Subject: Fuse links for our 36 kV switch-fuse

We build indoor 36 kV, 50 Hz switch-fuses for distribution transformers. We need a sealed high-voltage current-limiting fuse link rated 100 A. It carries load for years, cuts off a short circuit, then trips our switch. It works once and is replaced. We expect to buy 20,000 a year.

The link must break anything from 400 A to 40 kA at full voltage, with no venting. Below 400 A our switch does the clearing, but the link has to tell it to. So it must hold 100 A indefinitely in air of 40 °C, and trip the switch before a lasting 130 A. The cubicle is closed, so please keep the heat at 100 A under 270 W. Damp must stay out. After operation we want at least 450 mm of insulating surface between the live ends.

It fits existing spring clips to DIN 43625: contacts 45 ±1 mm across and 33 mm long, shoulders 537 mm apart, and a body no more than 88 mm across. Our trip lever sits on the axis at one end. It needs a 10 mm pin that ends up standing 33 to 37 mm out of the contact. The pin must deliver 0.5 to 1.5 J between 4 and 20 mm of travel, then stay out with at least 20 N behind it. One fitter pulls the link out by hand, so no more than 7 kg.

We aim at a factory cost of 90 euros. We know you as a porcelain and fuse works. You told us that fired ware strays by up to 3 per cent in length and about a millimetre in diameter, and that a small bench crew does the assembly. The design should live with both, without fitting each link by hand.

---

**What has to happen inside 537 mm**

The clips fix the outside: 45 mm contacts, 33 mm long, shoulders 537 mm apart. Inside I have two electrical jobs. The main path carries 100 A with under 270 W of heat and interrupts up to 40 kA against a supply whose peak is 36 × 1.41 = 51 kV. A second, weak path has to notice that the main path has opened, or is running too hot, and release the trip pin.

For the main path I choose perforated silver ribbon in quartz sand. A straight ribbon would be about 0.5 m long, which puts 100 V on every millimetre after the break. Wound round a core it can be much longer. I aim for at least twice the body length. Eight turns at 62 mm lead over six ribs give 48 spans of 25.4 mm, so 1.22 m and about 42 V/mm.

The number of ribbons follows from the heat. Each is 3 x 0.2 mm, with 2 mm holes that leave necks totalling 1 mm of width. Three in parallel come to about 14 milliohms cold, or 140 W at 100 A. At an estimated mean of 215 °C silver has 1.7 times its cold resistance, hence 240 W. Two ribbons would give about 360 W and fail the limit. A fourth would cost more silver and raise the current needed to melt the set. Three thin ribbons also touch far more sand than one thick strip of the same section. Each has 94 holes, so 94 arcs in series share the voltage.

**Porcelain, and how the caps stay on it**

At the brief's limit, 270 W through about 0.13 m² of tube surface is 2,100 W/m². At 14 W/m²K that is up to 150 K above the air, before the clips take their share. A glass-fibre and epoxy tube would age badly there. Porcelain doesn't, and it is this works' own trade. The tube is 82 mm outside and 66 mm inside. Filling the 88 mm limit would make the wall 11 mm and add 1.0 kg, which takes the link past 7 kg, so the wall stays at 8 mm.

Porcelain comes out of the kiln about a millimetre off in diameter. I extrude the tube plain and over length, glaze and fire it, saw it to 534 mm, then grind a seat and a groove at each end. The seat is 80.4 mm, so it cleans up on an undersized tube.

The caps could be held by cement alone. But each bar of pressure inside pushes on a cap with 340 N, just when everything is hot. So the skirt's edge is rolled in behind the seat, where it hooks 1.3 mm deep on the groove's flank. A 0.8 mm bed of filled epoxy only stops the cap from turning and rocking, and silicone fills the groove against damp. The skirts are short, which leaves 499 mm of surface between the seals.

The cap is drawn from 1.5 mm copper and silvered. Its contact wall has 205 mm² for 100 A. The mouth is bored out to leave a ledge and a 0.9 mm rim. While the rim is still straight, the open mouth lets welding electrodes and sand in. Later it is rolled over a lid, so metal holds the lid and silicone only seals the seam.

**A core that may be 3 per cent long**

The core is an extruded porcelain star, 46 mm over six ribs. The ribbons touch the core only at the rib tips and have sand on both sides over the straight runs, with 9.8 mm of sand between them and the tube. At 516 mm the core can fire 3 per cent long, to 531.5 mm, and with a 1 mm terminal on each end still fit between caps 534 mm apart. The legs of the copper terminals slide in the contacts' bores before they are welded, so they take up the scatter and nobody has to trim a core. Six legs of 7 x 1 mm carry 2.4 A/mm².

**The striker shares the core's bore**

The striker and its release reach 97 mm below the shoulder. Put end to end with the core, they would shorten it by about 87 mm and bring the ribbons down to 1.0 m. So the core gets a 22 mm bore, and the 19 mm striker housing slides into it.

A stainless spring, 1.7 mm wire with 18.5 active coils, has a rate of 1.22 N/mm. Compressed by 66 mm it pushes with 80 N. After the 38 mm stroke it still pushes with 34 N. Between 4 and 20 mm it averages 66 N, which gives 1.05 J. The stroke is 35 mm of projection, 2 mm of recess and 1 mm of run-up to a 0.05 mm aluminium foil, which keeps dirt out and which the pin's nose tears. A silicone buffer stops the pin against the lid.

A 0.5 mm stainless wire holds the pin back, at 80 N / 0.196 mm² = 410 MPa. It is in series with a manganin coil down the core. With the spring, this path has about 3.5 ohms against 14 milliohms, so it takes 0.4 per cent of the load current cold and 0.7 per cent hot. When the ribbons open, the current moves over and the loaded wire gives way. The coil has to break that current too, so it is 1.2 m of wire lying in sand. A steatite cup insulates the connector from the housing, so the current can't bypass the wire.

For lasting overloads the wire's far end is anchored in a plug soldered into the connector with a tin-antimony preform that melts at 235 °C. I could put this release at the lid, but the clips cool that end and it would hardly feel the ribbons. It sits in the core, under the winding. I estimate 165 °C there at 100 A, 185 °C in 40 °C air, and release at a lasting 115 to 120 A. The solder carries 80 N over 226 mm², or 0.35 MPa, but so near its melting point even that can make it creep. Once free, the plug follows the pin into the housing, so nothing has to move through sand.

**Making and building it**

At 20,000 a year, press tools pay for caps, lids, terminals and ribbons. Pin, spring seat and connector are turned from bar. The housing is brass tube, flanged at one end and rolled into the seat at the other. The silicone grommet that seals the connector's neck is moulded and the steatite cup pressed and fired. I buy the solder preform ready made.

The crew cements the terminals to the core, winds and welds the ribbons, and slides this insert into the tube. Both caps go on, the legs are spot-welded through the open mouths, cement is run in and the lips are rolled. The cocked striker is built separately, with its wire cut to a gauge. Its coil is drawn through the core with a snare, the striker lid is rolled in, and the coil's tail is welded to the far terminal. Then 1.55 litres of sand are vibrated in from the other end, and the end lid closes it. Seals, foil and label finish the link.

**Check against the brief**

- Contacts 45 x 33 mm, shoulders 537 mm: met. Body: met, 85 mm over the skirts.
- Insulating surface of 450 mm: met, 499 mm.
- Pin: met by calculation for a new spring, 10 mm across, 35 mm out, 1.05 J, 34 N left. Not shown for an old one: if years of heat take 14 N, only the required 20 N remain. That relaxation has to be worked out before release, and may call for a more heat-resistant spring wire.
- Mass: met, about 6.2 kg (sand 2.5, tube 2.4, core 0.75, caps 0.35, the rest small parts).
- Heat under 270 W: 240 W expected, to be tested.
- Breaking 400 A to 40 kA without venting: to be tested.
- Holding 100 A at 40 °C and tripping before 130 A: to be tested. This is the weakest point. The margin rests on estimated temperatures, and the solder stays loaded and warm for years. Its creep at 185 °C has to be worked out and proved on loaded joints; if the plug slips, it needs a longer soldered length. In an overload the spring may reach 210 °C and the connector's grommet, briefly, 235 °C.
- Damp: metal-backed silicone seals, to be proved by a leak test.
- Firing scatter and bench assembly: met for fit. Ground seats and sliding legs absorb the scatter. A core a millimetre off in diameter shifts the ribbons' holes by up to 11 mm near the ends, some of them onto the ribs, and that is to be tested. The cure is to fire the ribs oversize and grind them to 46 mm, which isn't in the model yet.
- 90 euros: not costed. Identical caps and terminals at both ends, a plain extruded tube, and solid silver only in some 21 g of ribbon all serve it.

A free shot, with no lever to push, puts an estimated 1 kN on the buffer and lid. That also needs a test.

design.py (build123d, millimetres) builds the pieces and their assembly, and ends with product, the parts list, where each made piece names the folder of its shop programs. Its other words: bodies: what moves as one, the first standing still; joins: how the copies of a body hold; joints: a tree, each at 0 in the pose drawn; holds_by: the pair that keeps a setting, or hand, or load; flexible: thin and springy; stops: copies that meet at the end of a range; springs: their two ends; order: each copy with the way it comes from, and how far; show: about six seconds of the product at work; stands: false if it is held, hung or bolted down; mounted: what a wall, door or bench holds; set: formed after fitting; part_of: the larger machine; in_place: wound, tied or threaded where it sits; yearly: how many are made in a year; spec: the ratings, loads, sizes and flows of such a product; tools: tool points with their payload; fills: oil, gas, sand, potting or vacuum in a vessel, not drawn.

FILE: design.py
"""High-voltage HRC fuse link with spring striker: 36 kV, 100 A, 40 kA. Round pieces are built about z."""
from math import atan2, copysign, cos, degrees, pi, radians, sin, sqrt, tan

from build123d import *


# Contact cap; z = 0 is its shoulder
body_l, contact_d, contact_l = 537, 45, 33  # DIN 43625 / IEC 60282-1 type I, for 36 kV clips
cap_r, skirt_d, skirt_l = 2.5, 85, 15
mouth_d, rim_angle = 40.6, 50  # the rim, rolled down on the lid's shoulder
cap_t, rim_t, ledge_z = 1.5, 0.9, 28.5  # the mouth is bored, and the lid stands on its ledge
lip_l, lip_angle = 3.3, 60  # the skirt's edge, rolled onto the flank of the tube's groove
rim_z = contact_l - (contact_d - mouth_d) / 2 / tan(radians(rim_angle))

# Tube, cement and rim seals
tube_d, tube_l = 82, body_l - 2 * cap_t
tube_bore, tube_chamfer = 66, 0.8
cement_t = 0.8  # the bed between skirt and seat
groove_d, groove_r = 77, 0.8
bead_d, bead_z = 83.5, -19  # the sealant, which stands out beside the skirt
label_l, label_w, label_t, label_turn = 105, 60, 0.2, 26
seat_d = skirt_d - 2 * (cap_t + cement_t)
lip_z = cap_t * tan(radians(lip_angle / 2)) - skirt_l
flank = [(d / 2, lip_z - (skirt_d / 2 - cap_t - d / 2) / tan(radians(lip_angle))) for d in (groove_d, seat_d)]

# Lids, in the cap's coordinates
lid_r, dish_d, dish_h, dish_r, lid_seal_z = 0.8, 32, 1.5, 70, 32.9
lid_t, lid_d = 1, contact_d - 2 * rim_t - 0.2
recess_d, recess_h = 24, 2  # a cone that bears the striker's blow
well_d, well_h, well_draft = 15, 2.5, 0.8  # guides the pin, whose point lies in it under the cover
crown_d, recess_z = mouth_d - 2 * rim_t / cos(radians(rim_angle)), contact_l - recess_h
well_z = recess_z - well_h
shoulder_z = contact_l - (lid_d - crown_d) / 2 / tan(radians(rim_angle))

# Star core and elements: three ribbons of 1.2 m in parallel give 14 milliohms; each burns as 94 arcs in series
core_l, core_d, hub_d, core_bore = 516, 46, 31, 22  # as fired: 3% more length still fits between the caps
ribs, rib_t, rib_root = 6, 5, 3
elements, turns, lead = 3, 8, 62
ribbon_w, ribbon_t, neck_hole, ribbon_end = 3, 0.2, 2, 6
bend_k = 0.5  # the neutral fibre, as a share of the thickness
tip_r, rib_angle = rib_t / 2, 360 / ribs
tip_at = core_d / 2 - tip_r
span = 2 * tip_at * sin(pi / ribs)  # the straight run between two ribs
span_at = tip_at * cos(pi / ribs) + tip_r
rise, wrap = lead / ribs, radians(rib_angle) * (tip_r + bend_k * ribbon_t)
slope = atan2(rise, span + wrap)
neck_pitch = rise / sin(slope) / 2

# Core terminal; z = 0 lies on the core's end
plate_t, plate_d, plate_hole, plate_r = 1, 36, 25, 1
tab_w, tab_l, leg_w, leg_l, leg_spread = 15.5, 16, 7, 30, 15
tag_w, tag_l, tag_at, tag_angle = 6, 20, 10, 270  # the tag for the striker coil
leg_at = sqrt((contact_d / 2 - cap_t) ** 2 - (leg_w / 2) ** 2)
tab_angles = [k * 360 / elements for k in range(elements)]
leg_angles = [a + rib_angle + side * leg_spread for a in tab_angles for side in (-1, 1)]

# Striker: 1.05 J between 4 and 20 mm of travel. Its current runs from cap and lid through housing, spring, pin, wire, release and coil
pin_d, pin_out = 10, 35  # DIN 43625 striker, 80 N
collar_l, spigot_d, spigot_l, pin_chamfer, pin_play = 4, 12.5, 5, 0.5, 0.5
pin_bore, pin_floor, wire_hole, pocket_d, pocket_l, drill_angle = 6, 3, 0.6, 2.5, 1, 118
point_d, point_l = 4, 1.5
buffer_d, buffer_bore, buffer_l = 14, 9.5, 10
housing_bore, housing_t, housing_r, housing_flange = 18, 0.5, 0.6, 23
base_l, base_hole, base_play, land_l, waist_d, waist_l, waist_ramp = 4.5, 8.5, 0.1, 1.5, 16.8, 2, 1  # the spring's seat, with the housing rolled into its waist
spring_d, spring_wire, spring_coils, spring_free, spring_l = 16.5, 1.7, 18.5, 109, 43
seal_d, seal_t, seal_squeeze, seal_neck, seal_hole = 11.5, 3, 0.6, 1.5, 5.6
washer_d, washer_t, washer_pocket, washer_hole = 18, 3, 14, 6.4
wire_d, head_d, head_l = 0.5, 1, 0.4
cover_d, cover_t, run_up = 22, 0.05, 1
stroke = pin_out + recess_h + run_up
nose_z, collar_d = recess_z - run_up, housing_bore - pin_play
nose_l = buffer_l + stroke + lid_t + well_h - run_up
housing_l = well_h + stroke + buffer_l + collar_l + spring_l
bore_l = spigot_l + collar_l + nose_l - pocket_l - pin_floor
floor_z = recess_z - lid_t - housing_l
pin_z = floor_z + spring_l
seal_z = floor_z - base_l
washer_z = seal_z - seal_t + seal_squeeze - washer_t

# Thermal release: the wire pulls on a plug that is soldered into the connector, with 0.35 MPa of shear. It runs hotter than the spring:
# about 165 C at 100 A, and it melts at a lasting 115 to 120 A, before the spring passes 210 C
plug_d, plug_l, solder_t = 4, 18, 0.2
solder_bite = 0.04  # the solder's bond to the plug is drawn as an overlap
sleeve_d, sleeve_l, neck_d, neck_l, sleeve_depth, sleeve_chamfer = 8, 13, 6, 10, 21, 0.2
barrel_d, barrel_l, barrel_bore, barrel_depth, crimp_l = 2.4, 7, 0.8, 5, 3
crimp_bite = 0.08  # the barrel's grip on the coil is drawn as an overlap
sleeve_bore = plug_d + 2 * solder_t
head_z, plug_z = nose_z - pocket_l, washer_z + neck_l - plug_l
wire_l = head_z - plug_z

# Striker coil: as long as an element, to break the same voltage. Pulled straight, it hangs 5 mm clear of the core's bore while the sand goes in
coil_wire, coil_d, coil_turns, coil_pitch = wire_d, 10, 35, 11
coil_r, coil_lead, coil_top, coil_foot = 2, 10, 20, 5
coil_z = washer_z - sleeve_l - barrel_l + barrel_depth
coil_l = coil_z + (body_l + core_l) / 2 + tag_l
coil_slope = atan2(pi * coil_d, coil_pitch)
coil_aside = coil_r * (1 - cos(coil_slope))
tail_at = sqrt((tag_at - coil_wire / 2) ** 2 - (2 * coil_aside) ** 2)

# Outer faces of the pressed pieces, from the axis outward: (r, z, corner radius)
cap_wall = [(contact_d / 2, 0, cap_r - cap_t), (skirt_d / 2, 0, cap_r)]
lid_wall = [(dish_d / 2, contact_l, 2 * lid_t), (crown_d / 2, contact_l, lid_r + lid_t), (lid_d / 2, shoulder_z, lid_r + lid_t), (lid_d / 2, ledge_z)]
end_lid_line = [(0, contact_l - dish_h), (dish_d / 4, contact_l - dish_h, dish_r), *lid_wall]
striker_lid_line = [(0, well_z), (well_d / 2, well_z, lid_r), (well_d / 2 + well_draft, recess_z, lid_r + lid_t), (recess_d / 2, recess_z, lid_r), *lid_wall]


def pressing(line, thickness):
    """A round shell of sheet whose metal lies to the right of the line."""
    face, radii = [Vector(p[:2]) for p in line], [p[2] for p in line[1:-1]]
    right = [(b - a).normalized().cross(Vector(0, 0, 1)) for a, b in zip(face, face[1:])]
    other = [p + (m + n) * thickness / (1 + m.dot(n)) for p, m, n in zip(face, right[:1] + right, right + right[-1:])]
    with BuildPart() as shell:
        with BuildSketch(Plane.XZ):
            with BuildLine():
                FilletPolyline(face, radius=radii)
                FilletPolyline(other, radius=[r + copysign(thickness, m.cross(n).Z) for r, m, n in zip(radii, right, right[1:])])
                Line(face[0], other[0])
                Line(face[-1], other[-1])
            make_face()
        revolve()
    return shell.part


def ring(outer, inner, height):
    with BuildPart() as part:
        with BuildSketch():
            Circle(outer / 2)
            Circle(inner / 2, mode=Mode.SUBTRACT)
        extrude(amount=height)
    return part.part


def make_tube():
    """Glazed porcelain barrel. Each end has a ground seat, and a groove whose rounded flank lies against the cap's lip."""
    end = [(tube_d / 2, bead_z), (groove_d / 2, bead_z), *flank, (seat_d / 2, -cap_t), (tube_bore / 2, -cap_t)]
    with BuildPart() as tube:
        with BuildSketch(Plane.XZ) as wall:
            Polygon((tube_bore / 2, 0), (tube_d / 2, 0), *[(r, body_l / 2 + z) for r, z in end], align=None)
            chamfer(wall.vertices().group_by(Axis.Y)[-1].sort_by(Axis.X)[-1], tube_chamfer)
            fillet(wall.vertices().filter_by(lambda v: tube_bore < 2 * v.X < tube_d and 0 < v.Y < tube_l / 2 - 2 * tube_chamfer), groove_r)
            mirror(about=Plane.XZ)
        revolve()
    return tube.part


def make_cap():
    """Stepped contact for the DIN 43625 clip. Its rim clamps the lid on the ledge, its lip pinches the tube."""
    lip = (skirt_d / 2 - lip_l * sin(radians(lip_angle)), -skirt_l - lip_l * cos(radians(lip_angle)))
    with BuildPart() as cap:
        add(pressing([(contact_d / 2, ledge_z), *cap_wall, (skirt_d / 2, -skirt_l, cap_r), lip], cap_t))
        add(pressing([(mouth_d / 2, contact_l), (contact_d / 2, rim_z, cap_r), (contact_d / 2, ledge_z)], rim_t))
    return cap.part


def make_cement():
    """Bed between the tube's seat and the skirt, which keeps the cap from turning and rocking."""
    with BuildPart() as cement:
        with Locations((0, 0, lip_z)):
            add(ring(seat_d + 2 * cement_t, seat_d, -cap_r - lip_z))
        add(make_cap(), mode=Mode.SUBTRACT)
    return cement.part


def make_rim_seal():
    """Bead of sealant that fills the tube's groove round the cap's lip."""
    with BuildPart() as seal:
        with BuildSketch(Plane.XZ) as section:
            Polygon((groove_d / 2, bead_z), (bead_d / 2, bead_z), (bead_d / 2, -skirt_l), flank[1], flank[0], align=None)
            fillet(section.vertices().group_by(Axis.X)[0], groove_r)
            fillet(section.vertices().group_by(Axis.X)[-1].sort_by(Axis.Y)[0], (bead_d - tube_d) / 2)
        revolve()
        add(make_cap(), mode=Mode.SUBTRACT)
    return seal.part


def make_lid_seal():
    """Black sealant in the groove between rim and lid; the metal bears the pressure."""
    root = contact_l - rim_t * sin(radians(rim_angle))
    with BuildPart() as seal:
        with Locations((0, 0, root)):
            add(ring(mouth_d, crown_d, lid_seal_z - root))
        add([make_cap(), make_end_lid()], mode=Mode.SUBTRACT)
    return seal.part


def make_end_lid():
    """Dished lid that shuts the cap through which the sand is filled."""
    return pressing(end_lid_line, lid_t)


def make_striker_lid():
    """Lid that carries the striker and guides its pin."""
    with BuildPart() as lid:
        add(pressing(striker_lid_line, lid_t))
        Hole((pin_d + pin_play) / 2)
    return lid.part


def make_core():
    """Extruded star with a bore for the striker and its coil."""
    with BuildPart() as core:
        with BuildSketch() as star:
            Circle(hub_d / 2)
            for k in range(ribs // 2):
                SlotOverall(core_d, rib_t, rotation=(k + 0.5) * rib_angle)
            fillet([v for v in star.vertices() if abs(Vector(v).length - hub_d / 2) < 0.01 and abs(v.Y) > 0.01], rib_root)
            Circle(core_bore / 2, mode=Mode.SUBTRACT)
        extrude(amount=core_l / 2, both=True)
    return core.part


def make_terminal():
    """Ring on the core's end: tabs key between the ribs and take the elements, legs reach into the contact, and a tag takes the coil."""
    arms = [*[(a, tab_w, span_at, plate_t, -tab_l, Side.RIGHT) for a in tab_angles], *[(a, leg_w, leg_at, 0, leg_l, Side.LEFT) for a in leg_angles],
            (tag_angle, tag_w, tag_at, 0, tag_l, Side.RIGHT)]
    with BuildPart() as terminal:
        add(ring(plate_d, plate_hole, plate_t))
        for angle, width, reach, start, end, side in arms:
            with BuildSketch(Plane.XZ.rotated((0, 0, angle))):
                with BuildLine():
                    FilletPolyline((hub_d / 2, start), (reach, start), (reach, end), radius=plate_r + plate_t)
                    offset(amount=plate_t, side=side)
                make_face()
            extrude(amount=width / 2, both=True)
    return terminal.part


def make_element():
    """Silver ribbon, wound from rib to rib; each hole leaves two necks that melt."""
    high, spans = ribbon_w / cos(slope), turns * ribs

    def run(start, end, holes):
        with BuildPart() as strip:
            with BuildSketch(Plane.YZ.offset(span_at)):
                Polygon(*[(y, y * tan(slope) + side * high / 2) for y, side in ((start, -1), (end, -1), (end, 1), (start, 1))], align=None)
                if holes:
                    with PolarLocations(neck_pitch / 2, 2, degrees(slope)):
                        Circle(neck_hole / 2, mode=Mode.SUBTRACT)
            extrude(amount=ribbon_t)
        return strip.part

    with BuildPart() as corner:
        with BuildSketch(Plane.XZ):
            with Locations((tip_r + ribbon_t / 2, 0)):
                Rectangle(ribbon_t, high)
        sweep(path=Edge.make_helix(wrap * tan(slope) * ribs, wrap * tan(slope), tip_r), is_frenet=True)
    places = [Location((0, 0, k * rise), (0, 0, k * rib_angle)) for k in range(spans + 1)]
    with BuildPart() as element:
        add(run(-ribbon_end, span / 2, holes=False))
        with Locations(places[:-1]):
            add(Pos(span_at - tip_r, span / 2, span / 2 * tan(slope)) * corner.part)
        with Locations(places[1:-1]):
            add(run(-span / 2, span / 2, holes=True))
        with Locations(places[-1]):
            add(run(-span / 2, ribbon_end, holes=False))
    return element.part


def make_housing():
    """Tube with a flange that lies under the lid; its other end is rolled into the waist of the spring's seat."""
    bore, waist, bend = housing_bore / 2, waist_d / 2, housing_r + housing_t
    return pressing([(waist, -land_l - waist_l), (waist, -land_l - waist_ramp, bend), (bore, -land_l, housing_r), (bore, housing_l, bend),
                     (housing_flange / 2, housing_l)], housing_t)


def make_seat():
    """Closes the housing: the spring stands on its face at z = 0, the seal and the washer lie on its back."""
    with BuildPart() as seat:
        with BuildSketch():
            Circle((housing_bore - base_play) / 2)
        extrude(amount=-land_l)
        with BuildSketch():
            Circle(waist_d / 2)
        extrude(amount=-base_l)
        with BuildSketch(Plane.XY.offset(-base_l)):
            Circle(housing_bore / 2 + housing_t)
        extrude(amount=base_l - land_l - waist_l)
        Hole(base_hole / 2)
    return seat.part


def drilling(d, depth):
    """The room that a twist drill leaves, from z = 0 down to its point."""
    with BuildPart() as room:
        with BuildSketch(Plane.XZ):
            Polygon((0, 0), (0, -depth), (d / 2, d / 2 / tan(radians(drill_angle / 2)) - depth), (d / 2, 0), align=None)
        revolve()
    return room.part


def make_pin():
    """Striker pin; the bore's cone leads the wire through to the pocket of the nose, where its head lies."""
    with BuildPart() as pin:
        with BuildSketch(Plane.XZ) as section:
            Polygon((0, -spigot_l), (spigot_d / 2, -spigot_l), (spigot_d / 2, 0), (collar_d / 2, 0), (collar_d / 2, collar_l), (pin_d / 2, collar_l),
                    (pin_d / 2, collar_l + nose_l - point_l), (point_d / 2, collar_l + nose_l), (0, collar_l + nose_l), align=None)
            corners = section.vertices().filter_by(lambda v: v.X > 0)
            chamfer(corners.group_by(Axis.X)[-1] + corners.group_by(Axis.Y)[0], pin_chamfer)
        revolve()
        with Locations((0, 0, collar_l + nose_l)):
            CounterBoreHole(wire_hole / 2, pocket_d / 2, pocket_l)
        with Locations(Location((0, 0, -spigot_l), (180, 0, 0))):
            add(drilling(pin_bore, bore_l), mode=Mode.SUBTRACT)
    return pin.part


def make_buffer():
    """Silicone sleeve of 80 Shore A on the pin's nose; it stops a free shot of 2 J with about 1 kN."""
    return ring(buffer_d, buffer_bore, buffer_l)


def make_spring():
    return ring(spring_d, spring_d - 2 * spring_wire, spring_l)


def make_wire_seal():
    """Silicone grommet of 40 Shore A between the spring's seat and the connector's neck, squeezed by the washer."""
    with BuildPart() as seal:
        with BuildSketch():
            Circle(seal_d / 2)
        extrude(amount=-seal_t)
        with BuildSketch():
            Circle(base_hole / 2)
        extrude(amount=seal_neck)
        Hole(seal_hole / 2)
    return seal.part


def make_washer():
    """Steatite cup that keeps the connector off the housing; its rim takes the wire's pull past the seal."""
    with BuildPart() as washer:
        with BuildSketch():
            Circle(washer_d / 2)
        extrude(amount=washer_t + seal_t - seal_squeeze)
        with Locations(washer.faces().sort_by(Axis.Z)[-1]):
            CounterBoreHole(washer_hole / 2, washer_pocket / 2, seal_t - seal_squeeze)
    return washer.part


def make_wire():
    """Wire with a head on pin and plug; it holds the pin back until the current parts it."""
    with BuildPart() as wire:
        with BuildSketch():
            Circle(wire_d / 2)
        extrude(amount=-wire_l)
        with BuildSketch(Plane.XY, Plane.XY.offset(-wire_l - head_l)):
            Circle(head_d / 2)
        extrude(amount=head_l)
    return wire.part


def make_plug():
    """Anchor of the wire; once its solder melts it follows the pin into the housing, and nothing has to move through the sand."""
    return ring(plug_d, wire_hole, plug_l)


def make_solder():
    return ring(sleeve_bore, plug_d - solder_bite, plug_l)


def make_connector(crimped=True):
    """Blind sleeve for the release plug. Its shoulder, at z = 0, bears on the washer, and its barrel is crimped on the coil's lead."""
    foot, closed = -sleeve_l - barrel_l, coil_wire - crimp_bite
    with BuildPart() as sleeve:
        with BuildSketch(Plane.XZ) as section:
            Polygon((0, foot), (barrel_d / 2, foot), (barrel_d / 2, -sleeve_l), (sleeve_d / 2, -sleeve_l), (sleeve_d / 2, 0), (neck_d / 2, 0),
                    (neck_d / 2, neck_l), (0, neck_l), align=None)
            corners = section.vertices().filter_by(lambda v: v.X > 0)
            chamfer(corners.group_by(Axis.Y)[0] + corners.group_by(Axis.Y)[-1], sleeve_chamfer)
        revolve()
        with Locations((0, 0, neck_l)):
            add(drilling(sleeve_bore, sleeve_depth), mode=Mode.SUBTRACT)
        with Locations(Location((0, 0, foot), (180, 0, 0))):
            add(drilling(barrel_bore, barrel_depth + barrel_bore), mode=Mode.SUBTRACT)
        if crimped:
            with Locations((0, 0, foot + (barrel_depth - crimp_l) / 2)):
                add(ring(barrel_d, closed, crimp_l))
                add(ring(sleeve_d, sqrt(barrel_d ** 2 - barrel_bore ** 2 + closed ** 2), crimp_l), mode=Mode.SUBTRACT)
    return sleeve.part


def make_coil():
    """Resistance wire: a lead for the connector, an open coil, and a cranked tail that passes the core's bore and lies along the tag."""
    r, aside, down, foot = coil_d / 2, coil_aside, coil_r * sin(coil_slope), coil_top + coil_turns * coil_pitch
    with BuildPart() as coil:
        with BuildLine() as path:
            FilletPolyline((0, 0, 0), (0, 0, -coil_lead), (0, r, -coil_lead - r), (0, r, down - coil_top), radius=coil_r)
            TangentArc((0, r, down - coil_top), (aside, r, -coil_top), tangent=(0, 0, -1))
            for k in range(coil_turns):
                add(Location((aside, 0, -coil_top - k * coil_pitch), (180, 0, -90)) * Edge.make_helix(coil_pitch, coil_pitch, r))
            TangentArc((aside, r, -foot), (2 * aside, r, -foot - down), tangent=(sin(coil_slope), 0, -cos(coil_slope)))
            FilletPolyline([(2 * aside, y, -z) for y, z in ((r, foot + down), (r, foot + coil_foot), (tail_at, foot + coil_foot + tail_at - r), (tail_at, coil_l))],
                           radius=coil_r)
        with BuildSketch():
            Circle(coil_wire / 2)
        sweep(path=path.wire())
    return coil.part


def make_cover():
    """Lacquered push-through foil, stuck to the lid only. The pin's point tears it with about 25 N."""
    with BuildPart() as cover:
        with BuildSketch():
            Circle(cover_d / 2)
        extrude(amount=cover_t)
    return cover.part


def make_label():
    """Rating label, as it lies on the tube."""
    arc = degrees(label_w / (tube_d / 2))
    with BuildPart() as label:
        with BuildSketch(Plane.XZ.rotated((0, 0, -arc / 2))):
            with Locations((tube_d / 2, 0)):
                Rectangle(label_t, label_l, align=(Align.MIN, Align.MAX))
        revolve(revolution_arc=arc)
    return label.part


middle = Location((0, 0, skirt_d / 2), (0, -90, 0))
sides = [middle, middle * Rot(180, 0, 0)]  # the striker's side first
ends = [side * Pos(0, 0, body_l / 2) for side in sides]
striker_end, filling_end = ends

if __name__ == "__main__":
    cap, cement, rim_seal, lid_seal, terminal, element = make_cap(), make_cement(), make_rim_seal(), make_lid_seal(), make_terminal(), make_element()
    assembly = Compound(children=[
        middle * make_tube(),  # Tube-1
        *[end * cap for end in ends],  # Contact cap
        *[end * cement for end in ends],  # Cap cement
        *[end * rim_seal for end in ends],  # Rim seal
        *[end * lid_seal for end in ends],  # Lid seal
        filling_end * make_end_lid(),  # End lid-1
        middle * make_core(),  # Star core-1
        *[side * Pos(0, 0, core_l / 2) * terminal for side in sides],  # Core terminal
        *[middle * Location((0, 0, -turns * lead / 2), (0, 0, a)) * element for a in tab_angles],  # Fuse element
        striker_end * make_striker_lid(),  # Striker lid-1
        striker_end * Pos(0, 0, floor_z) * make_housing(),  # Striker housing-1
        striker_end * Pos(0, 0, floor_z) * make_seat(),  # Spring seat-1
        striker_end * Pos(0, 0, floor_z) * make_spring(),  # Striker spring-1
        striker_end * Pos(0, 0, pin_z) * make_pin(),  # Striker pin-1
        striker_end * Pos(0, 0, pin_z + collar_l) * make_buffer(),  # Pin buffer-1
        striker_end * Pos(0, 0, seal_z) * make_wire_seal(),  # Wire seal-1
        striker_end * Pos(0, 0, washer_z) * make_washer(),  # Insulating washer-1
        striker_end * Pos(0, 0, head_z) * make_wire(),  # Restraining wire-1
        striker_end * Pos(0, 0, plug_z) * make_plug(),  # Release plug-1
        striker_end * Pos(0, 0, plug_z) * make_solder(),  # Release solder-1
        striker_end * Pos(0, 0, washer_z) * make_connector(),  # Wire connector-1
        striker_end * Location((0, 0, coil_z), (0, 0, degrees(atan2(2 * coil_aside, tail_at)))) * make_coil(),  # Striker coil-1
        striker_end * Pos(0, 0, recess_z) * make_cover(),  # Pin cover-1
        striker_end * Location((0, 0, bead_z), (0, 0, -label_turn)) * make_label(),  # Label-1
    ])


def on_axis(z):
    """A point of the striker's axis, z beyond the shoulder of its cap."""
    return list((striker_end * Pos(0, 0, z)).position)


out, back = [-1, 0, 0], [1, 0, 0]
lids = [(1, "Striker lid-1"), (2, "End lid-1")]
ribbons = [f"Fuse element-{k + 1}" for k in range(elements)]
product = {
    "name": "HV HRC current-limiting fuse link",
    "yearly": 20000,
    "part_of": "36 kV switch-fuse",
    "stands": False,
    "mounted": ["Contact cap-1", "Contact cap-2"],  # in the base's spring clips
    "pieces": {
        "Tube": {"folder": "tube", "material": "porcelain", "finish": "#2a1614 glaze", "inside": "#ece6da porcelain"},
        "Contact cap": {"folder": "contact_cap", "material": "copper ETP", "finish": "silver", "set": True},
        "Cap cement": {"folder": "cap_cement", "material": "cast epoxy", "finish": "#8a8580 plastic"},
        "Rim seal": {"folder": "rim_seal", "material": "silicone", "finish": "#e4e0dc plastic"},
        "Lid seal": {"folder": "lid_seal", "material": "silicone", "finish": "black rubber"},
        "End lid": {"folder": "end_lid", "material": "brass C260", "finish": "tin"},
        "Star core": {"folder": "star_core", "material": "porcelain", "finish": "#ece6da porcelain"},
        "Core terminal": {"folder": "core_terminal", "material": "copper ETP", "finish": "silver"},
        "Fuse element": {"folder": "fuse_element", "material": "fine silver", "finish": "silver", "flexible": True},
        "Striker lid": {"folder": "striker_lid", "material": "brass C260", "finish": "tin"},
        "Striker housing": {"folder": "striker_housing", "material": "brass C260", "finish": "brass", "set": True},
        "Spring seat": {"folder": "spring_seat", "material": "brass C360", "finish": "brass"},
        "Striker spring": {"folder": "striker_spring", "material": "stainless steel 304", "finish": "stainless steel"},  # spring-hard wire
        "Striker pin": {"folder": "striker_pin", "material": "brass C360", "finish": "brass"},
        "Pin buffer": {"folder": "pin_buffer", "material": "silicone", "finish": "#b5482f plastic"},
        "Wire seal": {"folder": "wire_seal", "material": "silicone", "finish": "#b5482f plastic"},
        "Insulating washer": {"folder": "insulating_washer", "material": "ceramic steatite", "finish": "#ece6da ceramic"},
        "Restraining wire": {"folder": "restraining_wire", "material": "stainless spring steel 301", "finish": "stainless steel", "set": True},
        "Release plug": {"folder": "release_plug", "material": "nickel silver", "finish": "nickel silver"},
        "Release solder": {"bought": f"solder preform SnSb5, melts at 235 C, {sleeve_bore} x {plug_d} x {plug_l}", "material": "tin solder", "finish": "tin", "grams": 0.35},
        "Wire connector": {"folder": "wire_connector", "material": "nickel silver", "finish": "nickel silver", "set": True},
        "Striker coil": {"folder": "striker_coil", "material": "manganin copper alloy", "finish": "manganin", "flexible": True},
        "Pin cover": {"folder": "pin_cover", "material": "aluminium 1050-H14", "finish": "aluminium", "flexible": True},
        "Label": {"folder": "label", "material": "polyester film", "finish": "#ecd916 plastic", "flexible": True},
    },
    "bodies": {"link": ["Tube-1"], "striker": ["Striker pin-1", "Pin buffer-1", "Restraining wire-1", "Release plug-1"]},
    "joins": [
        *[[f"Contact cap-{n}", "Tube-1", "crimp"] for n in (1, 2)],
        *[[f"{bond}-{n}", other, "glue"] for bond in ("Cap cement", "Rim seal") for n in (1, 2) for other in (f"Contact cap-{n}", "Tube-1")],  # they bond as they cure
        *[[f"Core terminal-{n}", "Star core-1", "glue"] for n in (1, 2)],  # ceramic cement
        *[[f"Core terminal-{n}", f"Contact cap-{n}", "weld"] for n in (1, 2)],  # a spot weld on each leg, silver on silver; the electrodes press it to the bore's curve
        *[[ribbon, f"Core terminal-{n}", "weld"] for ribbon in ribbons for n in (1, 2)],  # spot welds
        *[[f"Contact cap-{n}", lid, "crimp"] for n, lid in lids],  # metal on metal, between ledge and rim
        ["Striker lid-1", "Contact cap-1", "solder"],  # three spots across the seam, for the striker's current
        *[[f"Lid seal-{n}", other, "glue"] for n, lid in lids for other in (f"Contact cap-{n}", lid)],
        ["Striker housing-1", "Striker lid-1", "solder"],  # all round, centred on a mandrel
        ["Striker housing-1", "Spring seat-1", "crimp"],  # over a film of sealant
        ["Restraining wire-1", "Striker pin-1", "stake"],  # a drop of lacquer in the pocket keeps the stub in after a shot
        ["Restraining wire-1", "Release plug-1", "stake"],
        ["Release solder-1", "Wire connector-1", "solder"],
        ["Pin buffer-1", "Striker pin-1", "press"],
        ["Striker coil-1", "Wire connector-1", "crimp"],
        ["Striker coil-1", "Core terminal-2", "weld"],  # spot welds on the tag, without flux
        ["Pin cover-1", "Striker lid-1", "glue"],
        ["Label-1", "Tube-1", "glue"],
    ],
    # The pin fires once, through its foil: in a fault the current parts the wire; in an overload the solder melts and lets the plug go, as it does here
    "joints": [{"name": "strike", "type": "slide", "on": "link", "moves": "striker", "at": on_axis(recess_z), "axis": out, "range": [0, stroke],
                "holds_by": ["Release plug-1", "Release solder-1"]}],
    "stops": [{"joint": "strike", "at": stroke, "between": ["Pin buffer-1", "Striker lid-1"]}],
    "springs": [{"copy": "Striker spring-1", "from": ["link", on_axis(floor_z)], "to": ["striker", on_axis(pin_z)]}],
    "fills": [{"in": "Tube-1", "of": "quartz sand", "litres": 1.55}],
    "order": [
        {"group": "insert", "steps": [
            {"put": ["Star core-1"]},
            {"put": ["Core terminal-1"], "from": out, "travel": 30},
            {"put": ["Core terminal-2"], "from": back, "travel": 30},
            {"put": ribbons, "in_place": "wound"}]},  # wound taut off the reel, at one slope, so that no turn is drawn aside; the shop creases them beforehand
        {"group": "release", "steps": [  # soldered and washed before it is fitted
            {"put": ["Restraining wire-1"]},
            {"put": ["Release plug-1"], "from": out, "travel": 130},
            {"put": ["Release solder-1"], "from": back, "travel": 25},
            {"put": ["Wire connector-1"], "from": back, "travel": 30}]},
        {"group": "cocked pin", "steps": [
            {"put": ["Spring seat-1"]},
            {"put": ["Wire seal-1"], "from": back, "travel": 10},
            {"put": ["Insulating washer-1"], "from": back, "travel": 10},
            {"put": ["@release"], "from": back, "travel": 120},
            {"put": ["Striker spring-1"], "from": out, "travel": 110},
            {"put": ["Striker pin-1"], "from": out, "travel": 70},  # held 5 mm deeper while the wire is cut to a gauge and headed
            {"put": ["Pin buffer-1"], "from": out, "travel": 60}]},
        {"group": "striker", "steps": [
            {"put": ["Striker housing-1"]},  # flanged before the lid goes on, rolled in after the seat; one step here
            {"put": ["Striker lid-1"], "from": out, "travel": 10},
            {"put": ["@cocked pin"], "from": back, "travel": 110},
            {"put": ["Striker coil-1"], "from": back, "travel": 15}]},
        {"put": ["Tube-1"]},
        {"put": ["@insert"], "from": back, "travel": 600},  # on a mandrel through the core, which keeps the ribbons off the tube until the legs are welded
        {"put": ["Contact cap-1"], "from": out, "travel": 60},
        {"put": ["Contact cap-2"], "from": back, "travel": 60},
        {"put": ["Cap cement-1", "Cap cement-2"], "in_place": "poured"},  # then the lips are rolled in
        {"put": ["@striker"], "from": out, "travel": 580},  # a snare draws the coil through
        {"put": ["End lid-1"], "from": back, "travel": 15},  # once the sand is in, with the link upright
        {"put": ["Rim seal-1", "Rim seal-2", "Lid seal-1", "Lid seal-2"], "in_place": "poured"},
        {"put": ["Pin cover-1"], "from": out, "travel": 10},
        {"put": ["Label-1"], "from": [0, -sin(radians(label_turn)), cos(radians(label_turn))], "travel": 30},
    ],
    "show": [{"move": {"strike": 0}, "seconds": 1.5}, {"move": {"strike": stroke}, "seconds": 1}, {"move": {"strike": stroke}, "seconds": 3}],
    "spec": {
        "mates": [["Contact cap-1", f"HV fuse {body_l}"], ["Contact cap-2", f"HV fuse {body_l}"]],
        "swap": {"pull": [0, 0, 1], "grip": "Tube-1", "live": False, "tools": False},
        "volts": 36000, "amps": 100, "hz": 50, "ka": 40, "bil_kv": 170, "watts_lost": 240,
        "hot": {**{ribbon: 215 for ribbon in ribbons}, "Striker coil-1": 185},
        "size": [body_l + 2 * contact_l, skirt_d, skirt_d], "grams": 6200,
    },
}
